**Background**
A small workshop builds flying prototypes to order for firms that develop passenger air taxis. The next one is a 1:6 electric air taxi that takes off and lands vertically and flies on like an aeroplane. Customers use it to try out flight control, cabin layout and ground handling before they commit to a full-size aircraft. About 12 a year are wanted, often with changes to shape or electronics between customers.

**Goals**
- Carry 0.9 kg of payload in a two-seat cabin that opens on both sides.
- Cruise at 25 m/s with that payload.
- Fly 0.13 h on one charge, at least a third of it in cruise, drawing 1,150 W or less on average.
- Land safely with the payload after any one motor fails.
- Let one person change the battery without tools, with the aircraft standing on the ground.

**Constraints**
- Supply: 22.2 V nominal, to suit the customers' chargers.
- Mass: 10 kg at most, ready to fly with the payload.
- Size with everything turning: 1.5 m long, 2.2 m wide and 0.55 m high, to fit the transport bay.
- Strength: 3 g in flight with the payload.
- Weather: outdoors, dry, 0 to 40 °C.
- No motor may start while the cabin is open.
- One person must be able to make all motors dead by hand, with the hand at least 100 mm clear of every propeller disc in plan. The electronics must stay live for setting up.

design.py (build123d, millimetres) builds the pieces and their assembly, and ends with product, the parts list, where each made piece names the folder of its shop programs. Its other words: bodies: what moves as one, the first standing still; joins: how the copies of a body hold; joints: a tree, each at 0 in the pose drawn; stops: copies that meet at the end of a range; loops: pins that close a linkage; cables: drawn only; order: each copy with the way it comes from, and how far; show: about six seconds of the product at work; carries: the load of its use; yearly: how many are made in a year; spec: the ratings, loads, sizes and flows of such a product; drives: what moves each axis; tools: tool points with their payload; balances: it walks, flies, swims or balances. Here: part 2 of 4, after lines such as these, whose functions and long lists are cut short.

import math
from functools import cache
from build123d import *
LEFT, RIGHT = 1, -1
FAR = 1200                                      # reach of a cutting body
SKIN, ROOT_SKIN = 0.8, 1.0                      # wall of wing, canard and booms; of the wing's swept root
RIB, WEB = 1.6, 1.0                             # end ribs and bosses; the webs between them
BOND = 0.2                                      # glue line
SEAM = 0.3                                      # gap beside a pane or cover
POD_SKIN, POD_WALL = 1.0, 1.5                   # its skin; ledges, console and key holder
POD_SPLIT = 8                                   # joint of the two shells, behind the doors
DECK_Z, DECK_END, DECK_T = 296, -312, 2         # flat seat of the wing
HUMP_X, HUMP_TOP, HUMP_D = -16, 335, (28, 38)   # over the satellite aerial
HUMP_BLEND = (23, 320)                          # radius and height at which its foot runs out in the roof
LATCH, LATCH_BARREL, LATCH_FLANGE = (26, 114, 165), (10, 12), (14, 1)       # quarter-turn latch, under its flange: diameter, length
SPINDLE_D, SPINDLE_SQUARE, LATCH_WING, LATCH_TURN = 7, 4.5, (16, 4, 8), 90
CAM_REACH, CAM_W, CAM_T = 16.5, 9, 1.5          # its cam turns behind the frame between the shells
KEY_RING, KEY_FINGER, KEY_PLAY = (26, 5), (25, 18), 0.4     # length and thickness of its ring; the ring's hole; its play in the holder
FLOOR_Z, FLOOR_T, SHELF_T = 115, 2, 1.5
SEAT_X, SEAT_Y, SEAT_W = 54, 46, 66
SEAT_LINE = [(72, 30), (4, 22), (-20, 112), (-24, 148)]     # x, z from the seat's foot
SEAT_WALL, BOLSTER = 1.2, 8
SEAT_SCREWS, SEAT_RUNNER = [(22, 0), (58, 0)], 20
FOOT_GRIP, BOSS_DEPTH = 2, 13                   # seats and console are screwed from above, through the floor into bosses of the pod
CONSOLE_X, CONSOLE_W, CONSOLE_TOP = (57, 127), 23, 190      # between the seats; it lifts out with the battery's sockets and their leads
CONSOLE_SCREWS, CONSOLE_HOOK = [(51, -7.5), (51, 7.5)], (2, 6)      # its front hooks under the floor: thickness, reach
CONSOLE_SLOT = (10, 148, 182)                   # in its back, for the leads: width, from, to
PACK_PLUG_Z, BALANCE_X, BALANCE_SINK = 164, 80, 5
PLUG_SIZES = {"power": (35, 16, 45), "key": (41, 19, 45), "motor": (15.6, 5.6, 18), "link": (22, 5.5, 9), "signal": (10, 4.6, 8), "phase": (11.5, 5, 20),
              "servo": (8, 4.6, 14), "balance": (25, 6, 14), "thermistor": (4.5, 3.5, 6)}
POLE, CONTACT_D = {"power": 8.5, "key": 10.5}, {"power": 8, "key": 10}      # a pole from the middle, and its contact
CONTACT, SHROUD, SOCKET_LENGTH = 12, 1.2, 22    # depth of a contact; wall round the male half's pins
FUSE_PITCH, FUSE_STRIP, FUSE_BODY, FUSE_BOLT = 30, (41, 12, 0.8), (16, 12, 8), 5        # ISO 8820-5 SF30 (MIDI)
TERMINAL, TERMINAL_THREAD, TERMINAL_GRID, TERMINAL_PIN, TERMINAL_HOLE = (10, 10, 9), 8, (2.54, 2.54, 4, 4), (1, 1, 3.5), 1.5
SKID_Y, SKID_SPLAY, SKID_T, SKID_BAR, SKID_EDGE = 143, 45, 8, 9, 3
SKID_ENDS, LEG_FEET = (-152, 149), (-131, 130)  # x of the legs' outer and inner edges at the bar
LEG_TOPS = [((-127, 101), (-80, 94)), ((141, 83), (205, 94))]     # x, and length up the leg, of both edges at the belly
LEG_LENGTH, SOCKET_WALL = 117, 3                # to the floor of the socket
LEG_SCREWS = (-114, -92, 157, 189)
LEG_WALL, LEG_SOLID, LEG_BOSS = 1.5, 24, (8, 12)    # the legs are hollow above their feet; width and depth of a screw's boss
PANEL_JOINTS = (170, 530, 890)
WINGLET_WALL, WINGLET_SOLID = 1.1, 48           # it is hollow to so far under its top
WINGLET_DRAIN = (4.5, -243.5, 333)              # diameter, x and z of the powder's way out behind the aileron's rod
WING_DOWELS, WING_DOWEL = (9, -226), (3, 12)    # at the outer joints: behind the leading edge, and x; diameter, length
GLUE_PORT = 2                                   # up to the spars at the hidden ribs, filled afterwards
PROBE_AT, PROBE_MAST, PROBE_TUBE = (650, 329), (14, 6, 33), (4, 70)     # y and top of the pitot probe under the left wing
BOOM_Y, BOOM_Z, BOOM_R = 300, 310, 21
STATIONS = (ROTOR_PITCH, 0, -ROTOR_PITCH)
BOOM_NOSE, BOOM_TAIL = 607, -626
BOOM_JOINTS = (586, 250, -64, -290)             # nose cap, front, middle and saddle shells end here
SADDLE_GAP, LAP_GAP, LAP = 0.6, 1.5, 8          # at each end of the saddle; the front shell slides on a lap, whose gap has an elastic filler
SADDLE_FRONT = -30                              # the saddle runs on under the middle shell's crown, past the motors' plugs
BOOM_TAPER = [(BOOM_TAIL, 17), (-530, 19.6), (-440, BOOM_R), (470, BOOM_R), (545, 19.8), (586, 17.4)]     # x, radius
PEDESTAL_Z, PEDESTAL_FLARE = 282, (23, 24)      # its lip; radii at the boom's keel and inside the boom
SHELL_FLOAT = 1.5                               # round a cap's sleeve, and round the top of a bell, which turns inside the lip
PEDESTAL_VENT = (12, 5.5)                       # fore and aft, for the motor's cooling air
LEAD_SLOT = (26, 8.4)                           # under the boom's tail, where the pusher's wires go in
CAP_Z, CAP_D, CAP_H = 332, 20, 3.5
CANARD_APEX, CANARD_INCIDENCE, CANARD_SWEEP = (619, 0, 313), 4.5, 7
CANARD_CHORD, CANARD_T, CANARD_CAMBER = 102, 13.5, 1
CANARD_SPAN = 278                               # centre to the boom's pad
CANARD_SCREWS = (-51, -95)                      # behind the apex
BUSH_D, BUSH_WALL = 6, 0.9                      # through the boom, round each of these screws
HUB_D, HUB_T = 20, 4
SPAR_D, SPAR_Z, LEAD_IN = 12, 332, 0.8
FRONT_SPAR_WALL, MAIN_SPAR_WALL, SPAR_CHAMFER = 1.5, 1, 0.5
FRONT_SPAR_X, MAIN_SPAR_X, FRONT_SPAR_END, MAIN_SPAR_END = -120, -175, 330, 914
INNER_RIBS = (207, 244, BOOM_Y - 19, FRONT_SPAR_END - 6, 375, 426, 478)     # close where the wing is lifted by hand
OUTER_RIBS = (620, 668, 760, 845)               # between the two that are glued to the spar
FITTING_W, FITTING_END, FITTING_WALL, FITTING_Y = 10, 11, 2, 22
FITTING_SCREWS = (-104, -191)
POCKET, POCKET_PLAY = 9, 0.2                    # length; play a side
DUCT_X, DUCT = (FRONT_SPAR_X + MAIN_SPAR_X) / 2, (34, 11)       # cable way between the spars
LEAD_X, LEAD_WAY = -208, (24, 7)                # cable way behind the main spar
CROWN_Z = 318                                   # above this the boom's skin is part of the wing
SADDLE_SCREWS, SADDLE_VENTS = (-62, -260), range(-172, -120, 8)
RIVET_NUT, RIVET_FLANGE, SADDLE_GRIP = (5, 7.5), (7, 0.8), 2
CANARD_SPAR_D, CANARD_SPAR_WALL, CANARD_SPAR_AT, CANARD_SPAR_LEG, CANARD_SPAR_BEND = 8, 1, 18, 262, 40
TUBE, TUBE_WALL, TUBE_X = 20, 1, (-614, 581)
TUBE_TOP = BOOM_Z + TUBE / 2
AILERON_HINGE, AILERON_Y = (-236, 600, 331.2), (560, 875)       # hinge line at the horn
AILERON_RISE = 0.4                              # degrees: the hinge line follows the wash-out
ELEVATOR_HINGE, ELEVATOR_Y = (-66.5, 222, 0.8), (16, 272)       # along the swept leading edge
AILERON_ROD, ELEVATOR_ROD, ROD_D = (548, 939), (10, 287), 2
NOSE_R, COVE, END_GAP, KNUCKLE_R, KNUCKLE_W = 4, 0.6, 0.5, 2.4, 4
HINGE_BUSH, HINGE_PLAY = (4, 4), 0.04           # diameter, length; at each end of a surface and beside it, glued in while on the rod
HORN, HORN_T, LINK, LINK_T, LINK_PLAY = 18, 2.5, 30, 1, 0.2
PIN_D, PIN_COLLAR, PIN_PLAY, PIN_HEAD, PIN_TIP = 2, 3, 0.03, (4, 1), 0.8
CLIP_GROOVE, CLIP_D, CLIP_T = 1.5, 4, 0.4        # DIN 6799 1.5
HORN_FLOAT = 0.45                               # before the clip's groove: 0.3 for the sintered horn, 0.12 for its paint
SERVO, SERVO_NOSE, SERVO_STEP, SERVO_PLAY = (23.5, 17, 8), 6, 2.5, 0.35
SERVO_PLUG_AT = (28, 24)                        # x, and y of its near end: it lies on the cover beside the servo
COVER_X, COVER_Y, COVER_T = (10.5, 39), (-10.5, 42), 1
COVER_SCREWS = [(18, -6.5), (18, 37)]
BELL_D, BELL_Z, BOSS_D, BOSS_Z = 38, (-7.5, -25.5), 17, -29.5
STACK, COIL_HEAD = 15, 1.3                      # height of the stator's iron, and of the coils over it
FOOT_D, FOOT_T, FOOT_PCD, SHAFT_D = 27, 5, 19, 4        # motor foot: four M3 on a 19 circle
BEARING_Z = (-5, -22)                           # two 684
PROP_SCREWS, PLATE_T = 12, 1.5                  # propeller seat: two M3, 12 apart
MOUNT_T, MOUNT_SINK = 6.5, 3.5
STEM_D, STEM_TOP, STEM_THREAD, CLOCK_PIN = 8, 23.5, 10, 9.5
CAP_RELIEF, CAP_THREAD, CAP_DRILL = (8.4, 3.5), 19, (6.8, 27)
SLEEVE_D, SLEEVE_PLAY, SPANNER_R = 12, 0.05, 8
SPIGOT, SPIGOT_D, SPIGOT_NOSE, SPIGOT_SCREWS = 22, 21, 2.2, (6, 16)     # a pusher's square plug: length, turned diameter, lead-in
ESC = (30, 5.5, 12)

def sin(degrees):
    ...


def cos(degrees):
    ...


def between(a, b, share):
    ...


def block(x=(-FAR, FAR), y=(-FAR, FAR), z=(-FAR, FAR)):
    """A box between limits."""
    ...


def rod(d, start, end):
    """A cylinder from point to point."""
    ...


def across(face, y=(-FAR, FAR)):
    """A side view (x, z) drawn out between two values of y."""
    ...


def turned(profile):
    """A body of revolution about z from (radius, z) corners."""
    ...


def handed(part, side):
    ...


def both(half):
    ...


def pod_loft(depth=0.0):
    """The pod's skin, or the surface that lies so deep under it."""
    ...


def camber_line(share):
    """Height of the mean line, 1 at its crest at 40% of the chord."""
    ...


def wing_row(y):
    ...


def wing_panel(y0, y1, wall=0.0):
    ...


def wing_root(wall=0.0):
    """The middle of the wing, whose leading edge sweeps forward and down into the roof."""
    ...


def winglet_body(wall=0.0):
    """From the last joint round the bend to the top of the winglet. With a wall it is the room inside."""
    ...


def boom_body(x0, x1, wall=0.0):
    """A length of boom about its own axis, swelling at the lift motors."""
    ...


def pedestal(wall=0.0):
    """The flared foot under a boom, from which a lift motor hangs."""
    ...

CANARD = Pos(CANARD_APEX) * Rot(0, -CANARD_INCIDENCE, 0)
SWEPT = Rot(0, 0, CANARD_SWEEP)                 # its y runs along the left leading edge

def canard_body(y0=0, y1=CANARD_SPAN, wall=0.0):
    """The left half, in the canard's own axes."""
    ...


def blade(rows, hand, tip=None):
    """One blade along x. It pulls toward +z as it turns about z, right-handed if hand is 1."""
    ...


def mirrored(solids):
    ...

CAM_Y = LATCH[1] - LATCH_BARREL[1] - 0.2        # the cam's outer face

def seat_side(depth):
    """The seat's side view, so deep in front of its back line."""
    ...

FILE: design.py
def make_seat():
    """A bucket with side bolsters and a head rest, on two runners. Its screws go down two wells in the pan."""
    shell, bolster = seat_side(SEAT_WALL), seat_side(BOLSTER)
    with BuildPart() as seat:
        with BuildSketch():
            with Locations(*SEAT_SCREWS):
                Circle(4.5)
            with Locations(*[(42, y) for y in both(SEAT_RUNNER)]):
                Rectangle(48, SEAT_WALL)
        extrude(amount=40)
        (x0, z0), (x1, z1) = SEAT_LINE[:2]
        add(across(Face(Wire.make_polygon([(x0, z0 + 1), (x1, z1 + 1), (x1, 50), (x0, 50)]))), mode=Mode.SUBTRACT)
        add(across(shell, both(SEAT_W / 2)))
        add(mirrored([across(bolster, (SEAT_W / 2 - SEAT_WALL, SEAT_W / 2))]))
        with BuildSketch(Plane.YZ):
            with Locations(*[(y, 148) for y in both(SEAT_W / 2 + 4)]):
                RectangleRounded(40, 64, 12)
        extrude(amount=-40, mode=Mode.SUBTRACT)
        for d, z in ((3.4, 0), (6.5, FOOT_GRIP)):
            add([rod(d, (x, y, z), (x, y, 40)) for x, y in SEAT_SCREWS], mode=Mode.SUBTRACT)
    return seat.part


def make_console():
    """An open-bottomed box round the battery's leads, with a sleeve for the main socket and a slot for the balance socket.
    It hooks under the floor in front, and two screws hold its foot behind."""
    floor, front = FLOOR_Z + FLOOR_T, CONSOLE_X[1]
    (long, wide, _), (slot_long, slot_wide, _) = PLUG_SIZES["power"], PLUG_SIZES["balance"]
    with BuildPart() as console:
        add(block(CONSOLE_X, both(CONSOLE_W / 2), (floor, CONSOLE_TOP)))
        fillet(console.edges().filter_by(Axis.Y).group_by(Axis.Z)[-1], 4)
        offset(amount=-POD_WALL, openings=console.faces().sort_by(Axis.Z)[0])
        (back, _), (t, reach), (slot, low, high), under = CONSOLE_X, CONSOLE_HOOK, CONSOLE_SLOT, FLOOR_Z - SEAM
        add(block((CONSOLE_SCREWS[0][0] - 5, back + 1), both(CONSOLE_W / 2), (floor, floor + FOOT_GRIP)))
        add(across(Face(Wire.make_polygon([(back + 1, floor), (CONSOLE_SCREWS[0][0] - 5, floor), (back + 1, floor + 18)])), both(RIB)))
        add([rod(3.4, (x, y, floor), (x, y, floor + FOOT_GRIP)) for x, y in CONSOLE_SCREWS], mode=Mode.SUBTRACT)
        with BuildSketch(Plane.XZ):
            Polygon((front, floor + 4), (front - t, floor + 4), (front - t, under), (front - reach - 1, under), (front - t - reach, under - LEAD_IN),
                    (front - t - reach, under - 3), (front, under - 3), align=None)
        extrude(amount=CONSOLE_W / 2, both=True)
        with BuildSketch(Plane.YZ.offset(back)):
            with Locations((0, (low + high) / 2)):
                SlotOverall(high - low, slot, rotation=90)
        extrude(amount=POD_WALL, mode=Mode.SUBTRACT)
        add(block((front - SOCKET_LENGTH - POD_WALL, front - 1), both(CONSOLE_W / 2 - 1), [PACK_PLUG_Z + z for z in both(long / 2 + 2)]))
        add(block((front - SOCKET_LENGTH, front), both(wide / 2 + BOND), [PACK_PLUG_Z + z for z in both(long / 2 + BOND)]), mode=Mode.SUBTRACT)
        add(block((front - 2 * SOCKET_LENGTH, front), both(wide / 2 - 2), [PACK_PLUG_Z + z for z in both(long / 2 - 2)]), mode=Mode.SUBTRACT)
        add(block([BALANCE_X + x for x in both(slot_long / 2 + 2)], both(slot_wide / 2 + 2), (CONSOLE_TOP - BALANCE_SINK, CONSOLE_TOP - 1)))
        add(block([BALANCE_X + x for x in both(slot_long / 2 + BOND)], both(slot_wide / 2 + BOND), (CONSOLE_TOP - BALANCE_SINK, FAR)), mode=Mode.SUBTRACT)
    return console.part


def leg_room(feet, tops, screws):
    """Three cells that join at the foot and are open at the top. A web runs down from each screw's boss."""
    (wide, deep), ends = LEG_BOSS, [x for x, _ in tops]
    low = [between(foot, top, (LEG_SOLID - foot[1]) / (top[1] - foot[1]))[0] for foot, top in zip(feet, tops)]
    back, front = ([(x + way * SKID_EDGE, y) for x, y in ((low[k], LEG_SOLID), tops[k], (ends[k], LEG_LENGTH + 1))] for k, way in ((0, 1), (1, -1)))
    with BuildSketch() as room:
        Polygon(*front, *back[::-1], align=None)
        for x, share in zip(screws, (1 / 3, 2 / 3)):
            head, foot = (x, LEG_LENGTH - deep), (low[0] + (low[1] - low[0]) * share, LEG_SOLID)
            toe = between(foot, head, 0.15)
            Polygon(*[(u + side * WEB / 2, v) for (u, v), side in ((toe, -1), (toe, 1), (head, 1), (head, -1))], align=None, mode=Mode.SUBTRACT)
            with Locations((x, LEG_LENGTH)):
                Rectangle(wide, 2 * deep, mode=Mode.SUBTRACT)
    return room.sketch


def make_skid():
    (rear_out, rear_in), (front_in, front_out) = LEG_TOPS
    with BuildPart() as skid:
        with BuildSketch() as loop:
            Polygon((SKID_ENDS[0], 0), (SKID_ENDS[1], 0), front_out, (front_out[0], LEG_LENGTH), (front_in[0], LEG_LENGTH), front_in,
                    (LEG_FEET[1], SKID_BAR), (LEG_FEET[0], SKID_BAR), rear_in, (rear_in[0], LEG_LENGTH), (rear_out[0], LEG_LENGTH), rear_out, align=None)
            corners = loop.vertices().group_by(Axis.Y)
            fillet(corners[0], 12)
            fillet(loop.vertices().filter_by_position(Axis.Y, SKID_BAR - 0.1, SKID_BAR + 0.1).filter_by_position(Axis.X, LEG_FEET[0] - 0.1, LEG_FEET[1] + 0.1), 8)
            fillet(loop.vertices().filter_by_position(Axis.Y, 60, LEG_LENGTH - 1), 10)
        extrude(amount=SKID_T / 2, both=True)
        rims = skid.edges().filter_by(Axis.Z, reverse=True)
        fillet([e for e in rims if e.center().Y < LEG_LENGTH - 0.1], SKID_EDGE)
        rooms = [leg_room(((SKID_ENDS[0], 0), (LEG_FEET[0], SKID_BAR)), LEG_TOPS[0], LEG_SCREWS[:2]),
                 leg_room(((LEG_FEET[1], SKID_BAR), (SKID_ENDS[1], 0)), LEG_TOPS[1], LEG_SCREWS[2:])]
        for room in rooms:
            extrude(room, amount=SKID_T / 2 - LEG_WALL, both=True, mode=Mode.SUBTRACT)
        add([rod(4, (x, LEG_LENGTH, 0), (x, LEG_LENGTH - 9, 0)) for x in LEG_SCREWS], mode=Mode.SUBTRACT)
    return skid.part


# ---------------------------------------------------------------- control surfaces

def aileron_hinge(side):
    """On the hinge line, in the plane of the horn: x toward the servo, y along the line."""
    x, y, z = AILERON_HINGE
    return Pos(x, side * y, z) * Rot(side * AILERON_RISE, 0, 0)


def elevator_hinge(side):
    x, y, z = ELEVATOR_HINGE
    return Rot(0, 0, side * CANARD_SWEEP) * Pos(x, side * y, z)


def nose_prism(radius, lip, span):
    """All behind a surface's round nose, in the hinge's axes."""
    return rod(2 * radius, (0, span[0], 0), (0, span[1], 0)).fuse(block((-60, lip), span, both(20)))


def ways(way, *limits):
    return tuple(way * y for y in limits)


def servo_block(way):
    """What stays solid round a servo whose case lies that way from the horn."""
    return block((NOSE_R, COVER_X[1] + 2), ways(way, COVER_Y[0] - 1.5, COVER_Y[1] + 1.5), both(20))


def servo_pocket(way):
    """All open toward the cover, so that the servo goes in with its lead and plug; beyond the cover the plug's way is a tunnel."""
    low, high, nose = -SERVO[2] / 2 - 0.1, SERVO[2] / 2 + SERVO_PLAY, LINK + SERVO_NOSE + SERVO_PLAY
    plug = [SERVO_PLUG_AT[0] + x for x in both(PLUG_SIZES["servo"][0] / 2 + 0.5)]
    return [block((COVER_X[0] - SEAM, COVER_X[1] + SEAM), ways(way, COVER_Y[0] - SEAM, COVER_Y[1] + SEAM), (-20, low)),
            block((nose - SERVO[0] - 2 * SERVO_PLAY, nose), ways(way, SERVO_STEP - SERVO_PLAY, SERVO_STEP + SERVO[1] + SERVO_PLAY), (-20, high)),
            block((0, NOSE_R + 0.4), both(HORN_T / 2 + 0.6), (-20, 0)),
            block((LINK - 7, nose), ways(way, -2.2, SERVO_STEP), (-20, high)),
            block(plug, ways(way, SERVO[1], COVER_Y[1] + 4), (low, low + PLUG_SIZES["servo"][1] + 1)),
            *[rod(1.7, (x, way * y, -20), (x, way * y, 2.5)) for x, y in COVER_SCREWS]]


def knuckle(span):
    """Carries the hinge rod at mid span."""
    y = [sum(span) / 2 + half for half in both(KNUCKLE_W / 2)]
    return rod(2 * KNUCKLE_R, (0, y[0], 0), (0, y[1], 0)).fuse(block((0, NOSE_R + COVE + SKIN / 2), y, both(KNUCKLE_R)))


def bush_seats(hinge, ends):
    """For a hinge bush at each end, from y to y."""
    return [hinge * rod(HINGE_BUSH[0] + BOND, (0, a, 0), (0, b, 0)) for a, b in ends]


def surface_bushes(span):
    return [(span[0] + END_GAP, span[0] + END_GAP + HINGE_BUSH[1]), (span[1] - END_GAP, span[1] - END_GAP - HINGE_BUSH[1])]


def bay_bushes(span):
    return [(span[0], span[0] - HINGE_BUSH[1]), (span[1], span[1] + HINGE_BUSH[1])]


def control_surface(outer, inner, hinge, span):
    """A hollow flap with a round nose, a bush for the hinge rod at each end, ribs that steady the rod between them, and a horn."""
    y0, y1 = span[0] + END_GAP, span[1] - END_GAP
    notch = [(y0 + y1) / 2 + half for half in both(KNUCKLE_W / 2 + COVE)]
    ribs = [(y0, y0 + HINGE_BUSH[1] + 1), (y1 - HINGE_BUSH[1] - 1, y1), (-2, 2), (notch[0] - 3, notch[1] + 3)]
    with BuildPart() as room:
        add(hinge * nose_prism(NOSE_R - SKIN, -0.5 - SKIN, (y0, y1)))
        add(inner, mode=Mode.INTERSECT)
        add([hinge * block(y=rib) for rib in ribs], mode=Mode.SUBTRACT)
    with BuildPart() as horn:
        with BuildSketch(Plane.XZ):
            Polygon((-14, -2), (-2.4, -HORN - 1), (2.6, -HORN + 0.5), (-0.6, -2), align=None)
            with Locations((0, -HORN)):
                Circle(2.8)
                Circle(PIN_D / 2, mode=Mode.SUBTRACT)
        extrude(amount=HORN_T / 2, both=True)
    with BuildPart() as flap:
        add(hinge * nose_prism(NOSE_R, -0.5, (y0, y1)))
        add(outer, mode=Mode.INTERSECT)
        add(room.part, mode=Mode.SUBTRACT)
        add(hinge * horn.part)
        add(hinge * block((-KNUCKLE_R - COVE, 20), notch), mode=Mode.SUBTRACT)
        add(hinge * rod(ROD_D + 0.3, (0, y0, 0), (0, y1, 0)), mode=Mode.SUBTRACT)
        add(bush_seats(hinge, surface_bushes(span)), mode=Mode.SUBTRACT)
        add(hinge * rod(4.2, (-6.3, y0, -0.4), (-6.3, y1, -0.4)), mode=Mode.SUBTRACT)
    return flap.part


AILERON_SPAN = tuple(y - AILERON_HINGE[1] for y in AILERON_Y)
ELEVATOR_SPAN = tuple(y - ELEVATOR_HINGE[1] for y in ELEVATOR_Y)


def make_aileron(side):
    return handed(control_surface(wing_panel(*PANEL_JOINTS[1:]), wing_panel(*PANEL_JOINTS[1:], SKIN), aileron_hinge(LEFT), AILERON_SPAN), side)


def make_elevator(side):
    return handed(control_surface(canard_body(-20), canard_body(-20, wall=SKIN), elevator_hinge(LEFT), ELEVATOR_SPAN), side)


def make_round_stock(d, length, wall=None):
    with BuildPart() as stock:
        with BuildSketch():
            Circle(d / 2)
            if wall:
                Circle(d / 2 - wall, mode=Mode.SUBTRACT)
        extrude(amount=length)
    return stock.part


def make_hinge_bush():
    (d, long), r = HINGE_BUSH, (ROD_D + HINGE_PLAY) / 2
    with BuildPart() as bush:
        with BuildSketch(Plane.XZ):
            Polygon((r, 0), (d / 2, 0), (d / 2, long - 0.3), (d / 2 - 0.3, long), (r, long), align=None)
        revolve(axis=Axis.Z)
    return bush.part


def make_aileron_rod():
    return make_round_stock(ROD_D, AILERON_ROD[1] - AILERON_ROD[0])


def make_elevator_rod():
    return make_round_stock(ROD_D, ELEVATOR_ROD[1] - ELEVATOR_ROD[0])


def make_link():
    with BuildPart() as link:
        with BuildSketch():
            with Locations((LINK / 2, 0)):
                SlotCenterToCenter(LINK, 2 * PIN_COLLAR)
            with Locations((0, 0), (LINK, 0)):
                Circle(PIN_COLLAR / 2, mode=Mode.SUBTRACT)
        extrude(amount=LINK_T)
    return link.part


COLLAR_LENGTH, GROOVE_W = LINK_T + 2 * LINK_PLAY, round(CLIP_T + 0.05, 2)
GROOVE_AT = COLLAR_LENGTH + HORN_T + HORN_FLOAT
PIN_LENGTH = GROOVE_AT + GROOVE_W + PIN_TIP


def make_link_pin():
    """The link turns on its collar; the collar's shoulder and a clip hold it in the horn."""
    r, collar, (head, high) = (PIN_D - PIN_PLAY) / 2, (PIN_COLLAR - PIN_PLAY) / 2, PIN_HEAD
    with BuildPart() as pin:
        with BuildSketch(Plane.XZ):
            Polygon((0, -high), (head / 2, -high), (head / 2, 0), (collar, 0), (collar, COLLAR_LENGTH), (r, COLLAR_LENGTH),
                    (r, PIN_LENGTH - 0.3), (r - 0.3, PIN_LENGTH), (0, PIN_LENGTH), align=None)
            with Locations((CLIP_GROOVE / 2, GROOVE_AT)):
                Rectangle(r, GROOVE_W, align=Align.MIN, mode=Mode.SUBTRACT)
        revolve(axis=Axis.Z)
    return pin.part


def make_servo_cover():
    with BuildPart() as cover:
        with BuildSketch():
            with Locations((sum(COVER_X) / 2, sum(COVER_Y) / 2)):
                RectangleRounded(COVER_X[1] - COVER_X[0], COVER_Y[1] - COVER_Y[0], 2)
            with Locations((LINK - 0.2, 0)):
                RectangleRounded(13.6, 3.6, 0.6, mode=Mode.SUBTRACT)
            with Locations(*COVER_SCREWS):
                Circle(1.2, mode=Mode.SUBTRACT)
        extrude(amount=COVER_T / 2, both=True)
    return cover.part


# ---------------------------------------------------------------- wing

def spar_hole(x, y):
    return rod(SPAR_D + 2 * BOND, (x, y[0], SPAR_Z), (x, y[1], SPAR_Z))


def wing_ways(y, duct=True):
    """The holes for the main spar and cables through the ribs."""
    return [spar_hole(MAIN_SPAR_X, y), slot_along(LEAD_X, SPAR_Z - 0.5, LEAD_WAY, y), *([slot_along(DUCT_X, SPAR_Z, DUCT, y)] if duct else [])]


def slot_along(x, z, size, y):
    with BuildSketch() as slot:
        with Locations((x, z)):
            SlotOverall(*size)
    return across(slot.sketch.faces()[0], y)


def ribs_at(places, t=WEB):
    return [block(y=(y - t / 2, y + t / 2)) for y in places]


def spar_mouth(x, y):
    """A lead-in where a spar enters a panel toward +y."""
    r = SPAR_D / 2 + BOND
    return Solid.make_cone(r + LEAD_IN, r - LEAD_IN, 2 * LEAD_IN, Plane((x, y, SPAR_Z), z_dir=(0, 1, 0)))


def glue_ports(places, wall=0.0):
    """From the underside up to a spar; with a wall, the posts round them."""
    return [rod(GLUE_PORT + 2 * wall, (x, y, SPAR_Z - 20), (x, y, SPAR_Z)) for x, y in places]


def wing_dowels(y):
    """The middles of the two dowels that clock the panels at this joint, on the mean line."""
    _, x0, z0, x1, z1, _, camber = wing_row(y)
    shares = [(x0 - x) / (x0 - x1) for x in (x0 - WING_DOWELS[0], WING_DOWELS[1])]
    return [Vector(x0 + (x1 - x0) * s, y, z0 + (z1 - z0) * s + camber * camber_line(s)) for s in shares]


def dowel_holes(joints, wall=0.0):
    """With a wall, the bosses round them."""
    half = Vector(0, WING_DOWEL[1] / 2 + 1 + wall, 0)
    return [rod(WING_DOWEL[0] + BOND + 2 * wall, p - half, p + half) for y in joints for p in wing_dowels(y)]


def fitting_pockets(y, skin):
    """For both ends of the fitting at y: two blocks that hang from the top skin, and the slots in them, each with a lead-in."""
    half, low, top = FITTING_W / 2 + POCKET_PLAY, TUBE_TOP + 1, TUBE_TOP + FITTING_END + POCKET_PLAY
    ends = [(FITTING_X[0], 1), (FITTING_X[1], -1)]
    blocks = [block((x - way * (POCKET_PLAY + RIB), x + way * POCKET), (y - half - RIB, y + half + RIB), (low, FAR)) for x, way in ends]
    side = [(half + LEAD_IN, low), (half, low + LEAD_IN), (half, top)]
    slot = Face(Wire.make_polygon([*[(0, y + u, z) for u, z in side], *[(0, y - u, z) for u, z in side[::-1]]]))
    return ([(b & skin).fuse(b & block(z=(low, top))) for b in blocks],
            [Solid.extrude(Pos(x - way * POCKET_PLAY, 0, 0) * slot, (way * (POCKET + 1), 0, 0)) for x, way in ends])

def make_wing_centre():
    """The wing's root and the pod's roof under it, open below for the fittings."""
    end = PANEL_JOINTS[0]
    roof = block((DECK_END + SEAM, POD_SPLIT - SEAM), z=(DECK_Z, FAR))
    ports = [(x, y) for x in (FRONT_SPAR_X, MAIN_SPAR_X) for y in both(102)]
    webs = ribs_at((-102, -34, 34, 102)) + ribs_at(both(end), 2 * RIB) + glue_ports(ports, RIB)
    with BuildPart() as room:
        add(block((DECK_END + SEAM + ROOT_SKIN, POD_SPLIT - SEAM - ROOT_SKIN), z=(DECK_Z + ROOT_SKIN, FAR)) & pod_loft(POD_SKIN))
        add(wing_root(), mode=Mode.SUBTRACT)
        add(wing_root(ROOT_SKIN))
        add(webs, mode=Mode.SUBTRACT)
    with BuildPart() as hump:
        with BuildSketch(Plane.XZ) as half:
            r, z = HUMP_BLEND
            with BuildLine():
                flank = Polyline((r, z), (HUMP_D[1] / 2 + 2, HUMP_TOP - 20), (0, HUMP_TOP - 20), (0, HUMP_TOP), (HUMP_D[0] / 2 + 1.5, HUMP_TOP), (HUMP_D[0] / 2 + 2.5, HUMP_TOP - 6))
                TangentArc(flank @ 1, (r, z), tangent=flank % 1)
            make_face()
            fillet(half.vertices().group_by(Axis.Y)[-1].sort_by(Axis.X)[-1], 4)
        revolve(axis=Axis.Z)
    with BuildPart() as centre:
        add(pod_loft() & roof)
        add(wing_root())
        add(room.part, mode=Mode.SUBTRACT)
        add(Pos(HUMP_X, 0, 0) * hump.part)
        add(rod(HUMP_D[0] - 2, (HUMP_X, 0, 0), (HUMP_X, 0, HUMP_TOP - 2)), mode=Mode.SUBTRACT)
        add(block((LEAD_X - 16, FITTING_SCREWS[0] + 10), both(FITTING_Y + 8), (0, SPAR_Z - 4)), mode=Mode.SUBTRACT)
        add([*wing_ways(both(end)), spar_hole(FRONT_SPAR_X, both(end)), *glue_ports(ports)], mode=Mode.SUBTRACT)
        for y in both(FITTING_Y):
            blocks, slots = fitting_pockets(y, wing_root(ROOT_SKIN / 2))
            add(blocks)
            add(slots, mode=Mode.SUBTRACT)
        add([rod(12, (x, -40, DECK_Z + 11), (x, 40, DECK_Z + 11)) for x in (-60, -100, -148)], mode=Mode.SUBTRACT)
    return centre.part


@cache
def inner_panel():
    y0, y1 = PANEL_JOINTS[:2]
    ports = [(MAIN_SPAR_X, INNER_RIBS[-2])]
    with BuildPart() as room:
        add(wing_panel(y0 + RIB, y1 - RIB, SKIN))
        add([*ribs_at(INNER_RIBS), *glue_ports(ports, RIB), *dowel_holes([y1], RIB)], mode=Mode.SUBTRACT)
    with BuildPart() as panel:
        add(wing_panel(y0, y1))
        add((Pos(0, BOOM_Y, BOOM_Z) * boom_plain(BOOM_JOINTS[3] + SADDLE_GAP, BOOM_JOINTS[2] - SADDLE_GAP)) & block(z=(CROWN_Z + SEAM, FAR)))
        add(room.part, mode=Mode.SUBTRACT)
        # Groove for the boom's tube, and the window for the fitting and the cables
        add(block(y=(BOOM_Y - TUBE / 2 - SEAM, BOOM_Y + TUBE / 2 + SEAM), z=(0, TUBE_TOP + 0.1)), mode=Mode.SUBTRACT)
        add(block((FITTING_X[0] - BOND, FITTING_X[1] + BOND), (BOOM_Y - 17.5, BOOM_Y + 17.5), (0, SPAR_Z - 4)), mode=Mode.SUBTRACT)
        add(block([DUCT_X + x for x in both(DUCT[0] / 2 + 2)], (BOOM_Y - 21, BOOM_Y), (SPAR_Z - 8, SPAR_Z + 2)), mode=Mode.SUBTRACT)
        add(block((FITTING_X[1], FAR), (BOOM_Y - 13.5, BOOM_Y + 13.5), (0, TUBE_TOP + 0.1)), mode=Mode.SUBTRACT)
        add([*wing_ways((y0, y1)), spar_hole(FRONT_SPAR_X, (y0, FRONT_SPAR_END + 1))], mode=Mode.SUBTRACT)
        blocks, slots = fitting_pockets(BOOM_Y, wing_panel(y0, y1, SKIN / 2))
        add(blocks)
        add(slots, mode=Mode.SUBTRACT)
        add([spar_mouth(FRONT_SPAR_X, y0), spar_mouth(MAIN_SPAR_X, y0), *glue_ports(ports), *dowel_holes([y1])], mode=Mode.SUBTRACT)
    return panel.part


def hinge_rod_hole(hinge, ends, line, play=BOND):
    return hinge * rod(ROD_D + play, (0, ends[0] - line[1] - SEAM, 0), (0, ends[1] - line[1], 0))


def rod_mouth(hinge, ends, line, d):
    """Room for pliers on a hinge rod's outer end."""
    return hinge * rod(d, (0, ends[1] - line[1] - 5, 0), (0, ends[1] - line[1] + 30, 0))


def make_inner_panel(side):
    return handed(inner_panel(), side)


def bay_of(hinge, span, wall=0.0):
    return hinge * nose_prism(NOSE_R + COVE + wall, 2 + wall, (span[0] - 3 * wall, span[1] + 3 * wall))


@cache
def outer_panel():
    """It holds all three bearings of the aileron's rod."""
    (y0, y1), hinge = PANEL_JOINTS[1:], aileron_hinge(LEFT)
    ports = [(MAIN_SPAR_X, y) for y in (sum(AILERON_Y) / 2, 800)]
    with BuildPart() as room:
        add(wing_panel(y0 + RIB, y1 - RIB, SKIN))
        add([*ribs_at([y for _, y in ports], RIB), *glue_ports(ports, RIB), *dowel_holes([y0, y1], RIB)], mode=Mode.SUBTRACT)
        ways = [rod(SPAR_D, (DUCT_X, y0, SPAR_Z), (DUCT_X, PROBE_AT[0], SPAR_Z)), slot_along(LEAD_X, SPAR_Z - 0.5, LEAD_WAY, (y0, y1))]
        add([rib.cut(*ways) for rib in ribs_at(OUTER_RIBS)], mode=Mode.SUBTRACT)
        add(hinge * rod(HINGE_BUSH[0] + 3, (0, AILERON_ROD[0] - AILERON_HINGE[1] - 2, 0), (0, AILERON_SPAN[0], 0)), mode=Mode.SUBTRACT)
        add([bay_of(hinge, AILERON_SPAN, SKIN), hinge * servo_block(-1)], mode=Mode.SUBTRACT)
        add(hinge * block((-40, NOSE_R + COVE + SKIN), (AILERON_SPAN[1], FAR)), mode=Mode.SUBTRACT)
    with BuildPart() as panel:
        add(wing_panel(y0, y1))
        add(room.part, mode=Mode.SUBTRACT)
        add(bay_of(hinge, AILERON_SPAN), mode=Mode.SUBTRACT)
        add(hinge * knuckle(AILERON_SPAN))
        add([*[hinge * cut for cut in servo_pocket(-1)], *bush_seats(hinge, bay_bushes(AILERON_SPAN))], mode=Mode.SUBTRACT)
        add([*wing_ways((y0, y0 + 5)), *wing_ways((680, y1), duct=False), spar_hole(MAIN_SPAR_X, (y0, y1))], mode=Mode.SUBTRACT)
        add([hinge_rod_hole(hinge, AILERON_ROD, AILERON_HINGE), spar_mouth(MAIN_SPAR_X, y0), *glue_ports(ports), *dowel_holes([y0, y1])], mode=Mode.SUBTRACT)
    return panel.part


def probe_prism(long, wide, top):
    return block([DUCT_X + x for x in both(long / 2)], [PROBE_AT[0] + y for y in both(wide / 2)], (0, top))


def make_outer_panel(side):
    """The left one has a socket for the pitot probe, with a way for its plug."""
    if side == RIGHT:
        return handed(outer_panel(), side)
    (long, wide, _), top = PROBE_MAST, PROBE_AT[1]
    with BuildPart() as panel:
        add(outer_panel())
        add(probe_prism(long + 4, wide + 4, top + RIB) & wing_panel(*PANEL_JOINTS[1:], SKIN / 2))
        add([probe_prism(long + 2 * BOND, wide + 2 * BOND, top), probe_prism(long - 3, wide - 0.6, top + 2 * RIB)], mode=Mode.SUBTRACT)
    return panel.part


@cache
def winglet():
    """Hollow, with sleeves for the spar and the aileron's rod; the powder leaves by a slot and a hole in its root rib."""
    y, hinge, (d, x, z) = PANEL_JOINTS[2], aileron_hinge(LEFT), WINGLET_DRAIN
    with BuildPart() as room:
        add(winglet_body(WINGLET_WALL))
        add([block(y=(0, y + RIB)), *dowel_holes([y], RIB)], mode=Mode.SUBTRACT)
        add(block([MAIN_SPAR_X + x for x in both(SPAR_D / 2 + BOND + RIB)], (y, MAIN_SPAR_END + 1 + RIB)), mode=Mode.SUBTRACT)
        add(hinge * block(both(NOSE_R), (0, AILERON_ROD[1] - AILERON_HINGE[1] + 12)), mode=Mode.SUBTRACT)
    with BuildPart() as tip:
        add(winglet_body())
        add(room.part, mode=Mode.SUBTRACT)
        add(slot_along(LEAD_X, SPAR_Z - 0.5, LEAD_WAY, (y - 1, y + 2 * RIB)), mode=Mode.SUBTRACT)
        add(rod(d, (x, y - 1, z), (x, y + 2 * RIB, z)), mode=Mode.SUBTRACT)
        # The blind holes of both winglets centre the spar; the aileron's rod only passes through
        add([spar_hole(MAIN_SPAR_X, (y - 1, MAIN_SPAR_END + 1)), *dowel_holes([y])], mode=Mode.SUBTRACT)
        add(hinge_rod_hole(hinge, AILERON_ROD, AILERON_HINGE, play=1.2), mode=Mode.SUBTRACT)
        add(rod_mouth(hinge, AILERON_ROD, AILERON_HINGE, 5), mode=Mode.SUBTRACT)
    return tip.part


def make_winglet(side):
    return handed(winglet(), side)


def make_spar(end, wall):
    with BuildPart() as spar:
        add(make_round_stock(SPAR_D, 2 * end, wall))
        chamfer(spar.edges().filter_by(GeomType.CIRCLE).group_by(SortBy.RADIUS)[-1], SPAR_CHAMFER)
    return spar.part


def make_main_spar():
    return make_spar(MAIN_SPAR_END, MAIN_SPAR_WALL)


def make_front_spar():
    return make_spar(FRONT_SPAR_END, FRONT_SPAR_WALL)


FITTING_X = (FITTING_SCREWS[1] - 6, FITTING_SCREWS[0] + 6)
FITTING_BORES = [(x, SPAR_Z - TUBE_TOP) for x in (FRONT_SPAR_X, MAIN_SPAR_X)]
FITTING_BORE, FITTING_CHAMFER, FITTING_WINDOW = SPAR_D + 0.1, 0.5, (DUCT[0] + 2, DUCT[1] + 1, 4)


def fitting_outline():
    """Lying flat: y is up in the wing."""
    top = SPAR_Z - TUBE_TOP + SPAR_D / 2 + FITTING_WALL
    with BuildSketch() as outline:
        Polygon((FITTING_X[0], 0), (FITTING_X[1], 0), (FITTING_X[1], FITTING_END), (FRONT_SPAR_X + 12, FITTING_END), (FRONT_SPAR_X + 4.5, top),
                (MAIN_SPAR_X - 4.5, top), (MAIN_SPAR_X - 12, FITTING_END), (FITTING_X[0], FITTING_END), align=None)
        fillet(outline.vertices().filter_by_position(Axis.Y, 1, top + 1), 3.5)
    return outline.sketch.faces()[0]


def make_fitting():
    """Ties both spars to a boom's tube or to the pod."""
    with BuildPart() as fitting:
        extrude(fitting_outline(), amount=FITTING_W / 2, both=True)
        with BuildSketch():
            with Locations(*FITTING_BORES):
                Circle(FITTING_BORE / 2)
            with Locations((DUCT_X, SPAR_Z - TUBE_TOP - 0.5)):
                RectangleRounded(*FITTING_WINDOW)
        extrude(amount=FITTING_W, both=True, mode=Mode.SUBTRACT)
        chamfer([e for e in fitting.edges().filter_by(GeomType.CIRCLE) if abs(e.radius - FITTING_BORE / 2) < 0.01], FITTING_CHAMFER)
        add([rod(4, (x, 0, 0), (x, FITTING_END + 3, 0)) for x in FITTING_SCREWS], mode=Mode.SUBTRACT)
        add([rod(GLUE_PORT, (x, 0, 0), (x, y, 0)) for x, y in FITTING_BORES], mode=Mode.SUBTRACT)
    return fitting.part


# ---------------------------------------------------------------- canard

def canard_screw(k):
    """Where a screw enters the left root, in the canard's own axes."""
    share = (-CANARD_SCREWS[k] - CANARD_SPAN * sin(CANARD_SWEEP) / cos(CANARD_SWEEP)) / CANARD_CHORD
    return Vector(CANARD_SCREWS[k], CANARD_SPAN, round(CANARD_CAMBER * camber_line(share), 1))


CANARD_SPAR_Z = 0.7


def swept_rod(d, at, y, z=CANARD_SPAR_Z):
    return SWEPT * rod(d, (-at, y[0], z), (-at, y[1], z))


@cache
def canard_half():
    hinge = elevator_hinge(LEFT)
    with BuildPart() as room:
        add(canard_body(5, CANARD_SPAN - 14, SKIN))
        add(ribs_at((70, 135)), mode=Mode.SUBTRACT)
        add([bay_of(hinge, ELEVATOR_SPAN, SKIN), hinge * servo_block(1)], mode=Mode.SUBTRACT)
        add([hinge * block((-60, NOSE_R + COVE + SKIN), y) for y in ((-FAR, ELEVATOR_SPAN[0]), (ELEVATOR_SPAN[1], FAR))], mode=Mode.SUBTRACT)
    with BuildPart() as half:
        add(canard_body())
        add(room.part, mode=Mode.SUBTRACT)
        add(bay_of(hinge, ELEVATOR_SPAN), mode=Mode.SUBTRACT)
        add(hinge * knuckle(ELEVATOR_SPAN))
        add([*[hinge * cut for cut in servo_pocket(1)], *bush_seats(hinge, bay_bushes(ELEVATOR_SPAN))], mode=Mode.SUBTRACT)
        add(swept_rod(CANARD_SPAR_D + 2 * BOND, CANARD_SPAR_AT, (-5, CANARD_SPAR_LEG + 3)), mode=Mode.SUBTRACT)
        add(swept_rod(CANARD_SPAR_D + 1.2, CANARD_SPAR_AT, (-5, 12)), mode=Mode.SUBTRACT)
        add(swept_rod(6, 39, (-5, 160)), mode=Mode.SUBTRACT)
        # The groove from the root to the servo's plug is open below: the canard is lowered over the boom's lead
        add(hinge * block([SERVO_PLUG_AT[0] + x for x in both(1.8)], (COVER_Y[1], FAR), (-20, 0.5)), mode=Mode.SUBTRACT)
        add([hinge_rod_hole(hinge, ELEVATOR_ROD, ELEVATOR_HINGE), rod_mouth(hinge, ELEVATOR_ROD, ELEVATOR_HINGE, 3.6)], mode=Mode.SUBTRACT)
        add([rod(5, canard_screw(k), canard_screw(k) - Vector(0, 9, 0)) for k in (0, 1)], mode=Mode.SUBTRACT)
    return half.part


def make_canard(side):
    return handed(canard_half(), side)


def make_canard_spar():
    """Bent at the middle."""
    tip = (-CANARD_SPAR_LEG * sin(CANARD_SWEEP), CANARD_SPAR_LEG * cos(CANARD_SWEEP))
    with BuildPart() as spar:
        with BuildLine() as path:
            FilletPolyline((tip[0], -tip[1]), (0, 0), tip, radius=CANARD_SPAR_BEND)
        with BuildSketch(Plane((tip[0], -tip[1], 0), z_dir=(-tip[0], tip[1], 0))):
            Circle(CANARD_SPAR_D / 2)
            Circle(CANARD_SPAR_D / 2 - CANARD_SPAR_WALL, mode=Mode.SUBTRACT)
        sweep(path=path.wire())
    return spar.part


# ---------------------------------------------------------------- booms, drawn about their own axis

def boom_plain(x0, x1, wall=0.0):
    return rod(2 * (BOOM_R - wall), (x0, 0, 0), (x1, 0, 0))


def boom_frame(x, t=WEB):
    """A bulkhead that sits on the tube, with ways for the cables and plugs beside it."""
    return block((x - t / 2, x + t / 2)).cut(block(z=(-ESC[2] / 2 - 1, TUBE / 2 + BOND)))


def tube_way():
    return block(y=both(TUBE / 2 + BOND), z=both(TUBE / 2 + BOND))


def boom_shell(x0, x1, frames, station):
    """One length of fairing with its lift station. It is bonded to the tube at its front end, and its other frames slide as the nylon grows."""
    at = Pos(station, 0, 0)
    with BuildPart() as room:
        add(boom_body(x0 - 1, x1 + 1, SKIN))
        add(at * pedestal(SKIN))
        add([boom_frame(x, 2 * RIB if x in (x0, x1) else WEB) for x in frames], mode=Mode.SUBTRACT)
    with BuildPart() as shell:
        add(boom_body(x0, x1))
        add(at * pedestal())
        add(room.part, mode=Mode.SUBTRACT)
        add(at * rod(CAP_D, (0, 0, BOOM_R - 4), (0, 0, CAP_Z - BOOM_Z - SEAM)))
        # The cap's head covers a hole that leaves the shell its float
        add([tube_way(), at * rod(SLEEVE_D + 2 * SHELL_FLOAT, (0, 0, 0), (0, 0, 30))], mode=Mode.SUBTRACT)
        add(at * block(both(30), both(PEDESTAL_VENT[0] / 2), (-FAR, PEDESTAL_Z - BOOM_Z + PEDESTAL_VENT[1])), mode=Mode.SUBTRACT)
    return shell.part


def boom_point(local):
    """A point of the canard, in the left boom's axes."""
    return (CANARD * Pos(local)).position - Vector(0, BOOM_Y, BOOM_Z)


PAD_IN, PAD_OUT, SCREW_SEAT = CANARD_SPAN - BOOM_Y, 21, 16.5     # y of the canard's pad, the outer pad and the screws' heads
SERVO_LEAD_Z, LEAD_CHORD = (PLUG_SIZES["servo"][1] - SERVO[2]) / 2 - 0.1, ELEVATOR_HINGE[0] + SERVO_PLUG_AT[0]
ELEVATOR_LEAD = Vector((LEAD_CHORD - CANARD_SPAN * sin(CANARD_SWEEP)) / cos(CANARD_SWEEP), CANARD_SPAN, ELEVATOR_HINGE[2] + SERVO_LEAD_Z)


def canard_pad(front, back, y):
    """An oval face on the boom's flank, between two places along the canard's chord."""
    pad = slot_along((front + back) / 2, 0.5, (front - back, 19), (y[0] + BOOM_Y, y[1] + BOOM_Y))
    return Pos(0, -BOOM_Y, -BOOM_Z) * CANARD * pad


@cache
def boom_front():
    x1, x0 = BOOM_JOINTS[:2]
    screws = [boom_point(canard_screw(k)) for k in (0, 1)]
    lead = boom_point(ELEVATOR_LEAD)
    with BuildPart() as shell:
        add(boom_shell(x0, x1, (x0 + LAP + 4, 350, 490), STATIONS[0]))
        hollow = boom_body(x0, x1 + 1, SKIN / 2)
        add([canard_pad(-33.5, -141, (PAD_IN, -8)).cut(hollow), canard_pad(-33.5, -110, (8, PAD_OUT)).cut(hollow)])
        add([rod(10, (p.X, PAD_IN + 1, p.Z), (p.X, PAD_OUT - 1, p.Z)) for p in screws])
        add(tube_way(), mode=Mode.SUBTRACT)
        add([rod(BUSH_D + 2 * BOND, (p.X, -30, p.Z), (p.X, 30, p.Z)) for p in screws], mode=Mode.SUBTRACT)
        add([rod(8, (p.X, SCREW_SEAT, p.Z), (p.X, 30, p.Z)) for p in screws], mode=Mode.SUBTRACT)
        add(rod(10, (lead.X, -30, lead.Z), (lead.X, 0, lead.Z)), mode=Mode.SUBTRACT)
    return shell.part


def make_boom_front(side):
    return handed(boom_front(), side)


def make_canard_bush():
    return make_round_stock(BUSH_D, SCREW_SEAT - PAD_IN, BUSH_WALL)


def make_boom_middle():
    """Its lap slides in the front shell and takes up the sintered lengths. Behind its last frame only its crown runs on, over the saddle."""
    joint, x0 = BOOM_JOINTS[1:3]
    x1 = joint - LAP_GAP
    with BuildPart() as lap:
        add([boom_plain(x1 - 4, x1 - 1, SKIN / 2), boom_plain(x1 - 4, joint + LAP, SKIN + SEAM)])
        add(boom_plain(x1 - 4, joint + LAP, 2 * SKIN + SEAM), mode=Mode.SUBTRACT)
    with BuildPart() as middle:
        add(boom_shell(x0, x1, (x0, SADDLE_FRONT + RIB, 70, 160, x1 - 10), STATIONS[1]))
        add(block((-FAR, SADDLE_FRONT), z=(-FAR, CROWN_Z - BOOM_Z + SEAM)), mode=Mode.SUBTRACT)
        add(lap.part)
    return middle.part


def make_boom_saddle():
    """The trough under the wing: it unscrews, and uncovers the controllers, all their plugs and the boom's screws."""
    x1, x0 = SADDLE_FRONT - SADDLE_GAP, BOOM_JOINTS[3] + SADDLE_GAP
    with BuildPart() as room:
        add(boom_body(x0 - 1, x1 + 1, SKIN))
        add([boom_frame(x0, 2 * RIB), *(boom_frame(x) for x in (-240, -178, -118)), boom_frame(x1, 2 * RIB)], mode=Mode.SUBTRACT)
    with BuildPart() as saddle:
        add(boom_body(x0, x1))
        add(room.part, mode=Mode.SUBTRACT)
        add([tube_way(), block(z=(CROWN_Z - BOOM_Z, FAR))], mode=Mode.SUBTRACT)
        seat = -TUBE / 2 - RIVET_FLANGE[1]
        add([rod(10, (x, 0, seat), (x, 0, -30)) & boom_plain(x0, x1, SKIN / 2) for x in SADDLE_SCREWS])
        add([rod(3.4, (x, 0, 0), (x, 0, -30)) for x in SADDLE_SCREWS], mode=Mode.SUBTRACT)
        add([rod(6.5, (x, 0, seat - SADDLE_GRIP), (x, 0, -30)) for x in SADDLE_SCREWS], mode=Mode.SUBTRACT)
        # Cooling slots
        add([block((x - 1.5, x + 1.5), both(8), (-30, -12)) for x in SADDLE_VENTS], mode=Mode.SUBTRACT)
    return saddle.part


def make_boom_tail():
    x1 = BOOM_JOINTS[3]
    with BuildPart() as tail:
        add(boom_shell(BOOM_TAIL, x1, (-590, -510, -345, x1), STATIONS[2]))
        add([rod(6.5, (TUBE_X[0] + x, 0, 0), (TUBE_X[0] + x, 30, 0)) for x in SPIGOT_SCREWS], mode=Mode.SUBTRACT)
        wires = both(LEAD_SLOT[1] / 2)
        add([block((-FAR, BOOM_TAIL + LEAD_SLOT[0]), wires, (-30, 0)), block((-FAR, -580), wires, (-TUBE / 2 - 4, 0))], mode=Mode.SUBTRACT)
    return tail.part


def make_nose_cap():
    r, long, plug = BOOM_TAPER[-1][1], BOOM_NOSE - BOOM_JOINTS[0], BOOM_TAPER[-1][1] - SKIN - BOND
    with BuildPart() as cap:
        with BuildSketch():
            Ellipse(long, r)
            Rectangle(long, 2 * r, align=(Align.MAX, Align.CENTER), mode=Mode.SUBTRACT)
            Rectangle(4, 2 * plug, align=(Align.MAX, Align.CENTER))
            Ellipse(long - 2.4, plug - SKIN, mode=Mode.SUBTRACT)
            Rectangle(4, 2 * (plug - SKIN), align=(Align.MAX, Align.CENTER), mode=Mode.SUBTRACT)
            split(bisect_by=Plane.XZ, keep=Keep.BOTTOM)
        revolve(axis=Axis.X)
    return cap.part


def tube_holes():
    """Where each hole starts, its way, diameter and depth."""
    low, up = -TUBE / 2, (0, 0, 1)
    holes = [((x, 0, -low), (0, 0, -1), SLEEVE_D, TUBE_WALL) for x in STATIONS]
    holes += [((x, 0, low), up, STEM_D + 0.2, TUBE_WALL) for x in STATIONS]
    holes += [((x, 0, low), up, RIVET_NUT[0], TUBE_WALL) for x in SADDLE_SCREWS]
    holes += [((x + CLOCK_PIN, 0, low), up, 2.1, TUBE_WALL) for x in STATIONS]
    holes += [((x, 0, low), up, 8, TUBE_WALL) for x in FITTING_SCREWS]
    holes += [((x, 0, -low), (0, 0, -1), 4.5, TUBE_WALL) for x in FITTING_SCREWS]
    holes += [((p.X, low, p.Z), (0, 1, 0), BUSH_D + 0.1, TUBE) for p in (boom_point(canard_screw(k)) for k in (0, 1))]
    return holes + [((TUBE_X[0] + x, -low, 0), (0, -1, 0), 3.4, TUBE_WALL) for x in SPIGOT_SCREWS]


def make_boom_tube():
    with BuildPart() as tube:
        with BuildSketch(Plane.YZ.offset(TUBE_X[0])):
            RectangleRounded(TUBE, TUBE, TUBE_WALL)
            Rectangle(TUBE - 2 * TUBE_WALL, TUBE - 2 * TUBE_WALL, mode=Mode.SUBTRACT)
        extrude(amount=TUBE_X[1] - TUBE_X[0])
        add([rod(d, at, Vector(at) + Vector(way) * (depth + 1)) for at, way, d, depth in tube_holes()], mode=Mode.SUBTRACT)
    return tube.part


# ---------------------------------------------------------------- motor mounts

FOOT_SCREWS = [(FOOT_PCD / 2 * cos(a), FOOT_PCD / 2 * sin(a)) for a in (45, 135, 225, 315)]
SPIGOT_FLATS, CAP_LOW = TUBE - 2 * TUBE_WALL - 0.2, MOUNT_T + TUBE_WALL
CAP_SLEEVE = CAP_Z - TUBE_TOP + TUBE - TUBE_WALL


def motor_mount(d, top, nose=LEAD_IN):
    """A flange for the motor's foot, with a stem on it; the screws' heads are sunk."""
    with BuildPart() as mount:
        with BuildSketch(Plane.XZ):
            Polygon((0, 0), (FOOT_D / 2, 0), (FOOT_D / 2, MOUNT_T), (d / 2, MOUNT_T), (d / 2, top - nose), (d / 2 - nose, top), (0, top), align=None)
        revolve(axis=Axis.Z)
        with Locations(*[(x, y, top) for x, y in FOOT_SCREWS]):
            CounterBoreHole(1.7, 3, top - MOUNT_T + MOUNT_SINK, top)
    return mount.part


def make_lift_mount():
    with BuildPart() as mount:
        add(motor_mount(STEM_D, STEM_TOP))
        with Locations((CLOCK_PIN, 0, MOUNT_T)):
            Hole(1, MOUNT_T)
    return mount.part


def make_pusher_mount():
    """Its plug has four flats for the tube's square bore; two screws draw one of them flat on the wall."""
    with BuildPart() as mount:
        add(motor_mount(SPIGOT_D, MOUNT_T + SPIGOT, SPIGOT_NOSE))
        with BuildSketch(Plane.XY.offset(MOUNT_T)):
            Circle(FOOT_D / 2)
            Rectangle(SPIGOT_FLATS, SPIGOT_FLATS, mode=Mode.SUBTRACT)
        extrude(amount=SPIGOT, mode=Mode.SUBTRACT)
        add([rod(3, (0, -TUBE, MOUNT_T + z), (0, TUBE, MOUNT_T + z)) for z in SPIGOT_SCREWS], mode=Mode.SUBTRACT)
    return mount.part


SPANNER_HOLES = [(-SPANNER_R, 0), (SPANNER_R, 0)]


def make_mount_cap():
    """The nut of a lift mount, tightened with a pin spanner. Its sleeve is guided in the tube's top wall and clamps
    only the bottom wall on the mount's flange, whatever the tube's height."""
    top, r, (relief, deep), (drill, floor) = CAP_SLEEVE + CAP_H, (SLEEVE_D - SLEEVE_PLAY) / 2, CAP_RELIEF, CAP_DRILL
    with BuildPart() as cap:
        with BuildSketch(Plane.XZ):
            Polygon((0, floor), (drill / 2, floor), (drill / 2, CAP_THREAD), (STEM_D / 2, CAP_THREAD), (STEM_D / 2, deep), (relief / 2, deep),
                    (relief / 2, 0), (r - 0.3, 0), (r, 0.3), (r, CAP_SLEEVE), (CAP_D / 2, CAP_SLEEVE), (CAP_D / 2, top - 0.5),
                    (CAP_D / 2 - 0.5, top), (0, top), align=None)
        revolve(axis=Axis.Z)
        with Locations(*[(x, y, top) for x, y in SPANNER_HOLES]):
            Hole(0.9, CAP_H + 1)
    return cap.part


PROP_HOLES = [((0, 0), SHAFT_D + 0.2), ((0, -PROP_SCREWS / 2), 3.2), ((0, PROP_SCREWS / 2), 3.2)]


def make_prop_plate():
    with BuildPart() as plate:
        with BuildSketch():
            Circle(HUB_D / 2)
            for at, d in PROP_HOLES:
                with Locations(at):
                    Circle(d / 2, mode=Mode.SUBTRACT)
        extrude(amount=PLATE_T)
    return plate.part


# ---------------------------------------------------------------- bought parts

def make_propeller(rows, blades, hand, tip=None):
    one = blade(rows, hand, tip)
    with BuildPart() as prop:
        Cylinder(HUB_D / 2, HUB_T)
        add([one.rotate(Axis.Z, 360 * k / blades) for k in range(blades)])
        add([rod(d, (*at, -HUB_T), (*at, HUB_T)) for at, d in PROP_HOLES], mode=Mode.SUBTRACT)
    return prop.part


def make_motor_stator():
    """Foot and bearing tube."""
    with BuildPart() as stator:
        add(turned([(4.5, 0), (FOOT_D / 2, 0), (FOOT_D / 2, -FOOT_T), (6, -FOOT_T), (6, BEARING_Z[1]), (4.5, BEARING_Z[1]),
                    (4.5, BEARING_Z[1] + 4), (3.7, BEARING_Z[1] + 4), (3.7, BEARING_Z[0]), (4.5, BEARING_Z[0])]))
        add([rod(3, (x, y, 0), (x, y, -FOOT_T)) for x, y in FOOT_SCREWS], mode=Mode.SUBTRACT)
    return stator.part


def make_motor_winding():
    with BuildPart() as winding:
        with BuildSketch(Plane.XY.offset(BELL_Z[0])):
            Circle(15.8)
            Circle(14.9, mode=Mode.SUBTRACT)
            with PolarLocations(15, 12, 15):
                Rectangle(3, 1.4, mode=Mode.SUBTRACT)
            Circle(9)
            Circle(6, mode=Mode.SUBTRACT)
        extrude(amount=-STACK)
        with BuildSketch(Plane.XY.offset(BELL_Z[0] + COIL_HEAD)):
            with PolarLocations(11.9, 12):
                Rectangle(6.4, 4)
        extrude(amount=-STACK - 2 * COIL_HEAD)
    return winding.part


def make_motor_bell():
    """Can with fourteen magnets, spokes, propeller boss and shaft."""
    r, (near, far) = BELL_D / 2, BELL_Z
    with BuildPart() as bell:
        add(turned([(0, -0.2), (2.7, -0.2), (2.7, -0.9), (SHAFT_D / 2, -0.9), (SHAFT_D / 2, BEARING_Z[1]), (2.7, BEARING_Z[1]), (2.7, far + 1.4),
                    (r - 1, far + 1.4), (r - 1, near), (r, near), (r, far + 1), (r - 1, far), (BOSS_D / 2, far), (BOSS_D / 2, BOSS_Z),
                    (SHAFT_D / 2, BOSS_Z), (SHAFT_D / 2, BOSS_Z - HUB_T - 1), (0, BOSS_Z - HUB_T - 1)]))
        with BuildSketch(Plane.XY.offset(near)):
            with PolarLocations(r - 2, 14):
                Rectangle(2, 5.5)
        extrude(amount=-STACK)
        with Locations((0, 0, far)):
            with PolarLocations(13, 6):
                Cylinder(3.8, 3, mode=Mode.SUBTRACT)
        add([rod(3, (*at, BOSS_Z), (*at, far + 1.5)) for at, _ in PROP_HOLES[1:]], mode=Mode.SUBTRACT)
    return bell.part


def make_bearing_ring(bore, outside):
    return make_round_stock(outside, 4, (outside - bore) / 2)


def make_servo_case():
    """Its output turns about y."""
    with BuildPart() as case:
        add(block((SERVO_NOSE - SERVO[0], SERVO_NOSE), (SERVO_STEP, SERVO_STEP + SERVO[1]), both(SERVO[2] / 2)))
        fillet(case.edges().filter_by(Axis.Y), 0.8)
        add(rod(4.05, (0, 0, 0), (0, SERVO_STEP + 4, 0)), mode=Mode.SUBTRACT)
    return case.part


def make_servo_arm():
    with BuildPart() as arm:
        with BuildSketch(Plane.XZ):
            Circle(3.4)
            with Locations((0, -HORN / 2)):
                SlotCenterToCenter(HORN, 5, rotation=90)
            with Locations((0, -HORN)):
                Circle(PIN_D / 2, mode=Mode.SUBTRACT)
        extrude(amount=HORN_T / 2, both=True)
        add(rod(4, (0, 0, 0), (0, SERVO_STEP + 3.9, 0)))
    return arm.part


def make_case(size, radius=1.0):
    """A bought unit that stands on z = 0."""
    with BuildPart() as case:
        with BuildSketch():
            RectangleRounded(size[0], size[1], radius)
        extrude(amount=size[2])
    return case.part


def make_controller():
    """Heat plate, board, six transistors and a capacitor."""
    long, high, wide = ESC
    with BuildPart() as esc:
        add(make_case((long, wide, 2.5)))
        with Locations((3, 0, 2.5)):
            with GridLocations(5.5, 6, 3, 2):
                Box(4, 5, 1.2, align=(Align.CENTER, Align.CENTER, Align.MIN))
        add(rod(5, (-12, -5.5, high - 2.5), (-12, 5.5, high - 2.5)).fuse(block((-13.5, -10.5), both(5), (2, 3))))
    return esc.part


def make_plug(kind):
    """A keyed plug in its socket."""
    long, wide, high = PLUG_SIZES[kind]
    with BuildPart() as plug:
        with BuildSketch() as keyed:
            Rectangle(long, wide)
            chamfer(keyed.vertices().group_by(Axis.X)[0], wide / 4)
        extrude(amount=high)
        add(block(z=(0.55 * high, 0.55 * high + 0.5)).cut(block(both(long / 2 - 1.5), both(wide / 2 - 0.5))), mode=Mode.SUBTRACT)
    return plug.part


def power_half(kind, length, male):
    """Half of a two-pole connector, with its back on z = 0. The male half's pins stand in a shroud; the female half's contacts
    lie deep in a nose, and it is always the one that is live when they are parted."""
    (long, wide, _), poles = PLUG_SIZES[kind], [(x, 0) for x in both(POLE[kind])]
    with BuildPart() as half:
        add(make_case((long, wide, length)))
        with BuildSketch(Plane.XY.offset(length)):
            if male:
                RectangleRounded(long, wide, 1)
                Rectangle(long - 2 * SHROUD, wide - 2 * SHROUD, mode=Mode.SUBTRACT)
            else:
                Rectangle(long - 2 * SHROUD - BOND, wide - 2 * SHROUD - BOND)
            with Locations(*poles):
                Circle(CONTACT_D[kind] / 2, mode=Mode.ADD if male else Mode.SUBTRACT)
        extrude(amount=CONTACT)
    return half.part


def make_power_socket(kind, male):
    return power_half(kind, SOCKET_LENGTH - CONTACT, male)


def make_power_plug(kind, male, ring=False):
    """As it sits in its socket. The arming key is such a plug with its poles bridged, and a ring for a finger."""
    long, _, high = PLUG_SIZES[kind]
    with BuildPart() as plug:
        add(Pos(0, 0, high) * FLIP * power_half(kind, high - SOCKET_LENGTH, male))
        if ring:
            with BuildSketch(Plane.XZ):
                with Locations((0, high)):
                    RectangleRounded(KEY_FINGER[0] + 8, 2 * KEY_RING[0] - 8, 8)
                with Locations((0, high + KEY_FINGER[1] / 2 + 0.5)):
                    RectangleRounded(*KEY_FINGER, 6, mode=Mode.SUBTRACT)
            extrude(amount=KEY_RING[1] / 2, both=True)
    return plug.part

def make_main_fuse():
    """Its strip lies on z = 0."""
    with BuildPart() as fuse:
        add(make_case(FUSE_STRIP, 3))
        with Locations(*[(x, 0, FUSE_STRIP[2]) for x in both(FUSE_PITCH / 2)]):
            Hole(FUSE_BOLT / 2 + 0.25)
        add(Pos(0, 0, (FUSE_STRIP[2] - FUSE_BODY[2]) / 2) * make_case(FUSE_BODY))
    return fuse.part


def make_fuse_terminal():
    """A tapped brass block with sixteen pins for the board."""
    with BuildPart() as terminal:
        add(make_case(TERMINAL, 0.5))
        with GridLocations(*TERMINAL_GRID):
            Box(*TERMINAL_PIN, align=(Align.CENTER, Align.CENTER, Align.MAX))
        with Locations((0, 0, TERMINAL[2])):
            Hole(FUSE_BOLT / 2, TERMINAL_THREAD)
    return terminal.part


def make_latch_body():
    (d, long), (flange, t) = LATCH_BARREL, LATCH_FLANGE
    bore = SPINDLE_D / 2 + 0.05
    return turned([(bore, -long), (d / 2, -long), (d / 2, 0), (flange / 2, 0), (flange / 2 - 0.5, t), (bore, t)])


def make_latch_knob():
    """Wing, spindle and the square for the cam; the wing is also the door's handle."""
    low, top = CAM_Y - LATCH[1], LATCH_FLANGE[1] + 0.1
    with BuildPart() as knob:
        add(rod(SPINDLE_D, (0, 0, low), (0, 0, top)))
        add(Pos(0, 0, top) * make_case(LATCH_WING, 1.5))
        add(block(both(SPINDLE_SQUARE / 2), both(SPINDLE_SQUARE / 2), (low - CAM_T + 0.1, low)))
        add(rod(3, (0, 0, low - CAM_T), (0, 0, low + 7)), mode=Mode.SUBTRACT)
    return knob.part


def make_probe():
    """Pitot and static holes on one tube, with the pressure sensor in the mast."""
    (d, long), high = PROBE_TUBE, PROBE_MAST[2]
    with BuildPart() as probe:
        add(Pos(0, 0, -high) * make_case(PROBE_MAST, 2.5))
        add(Pos(0, 0, d - high) * Rot(0, 90, 0) * turned([(0, 0), (d / 2, 0), (d / 2, long - 3), (1, long), (0.6, long), (0.6, long - 5), (0, long - 5)]))
    return probe.part
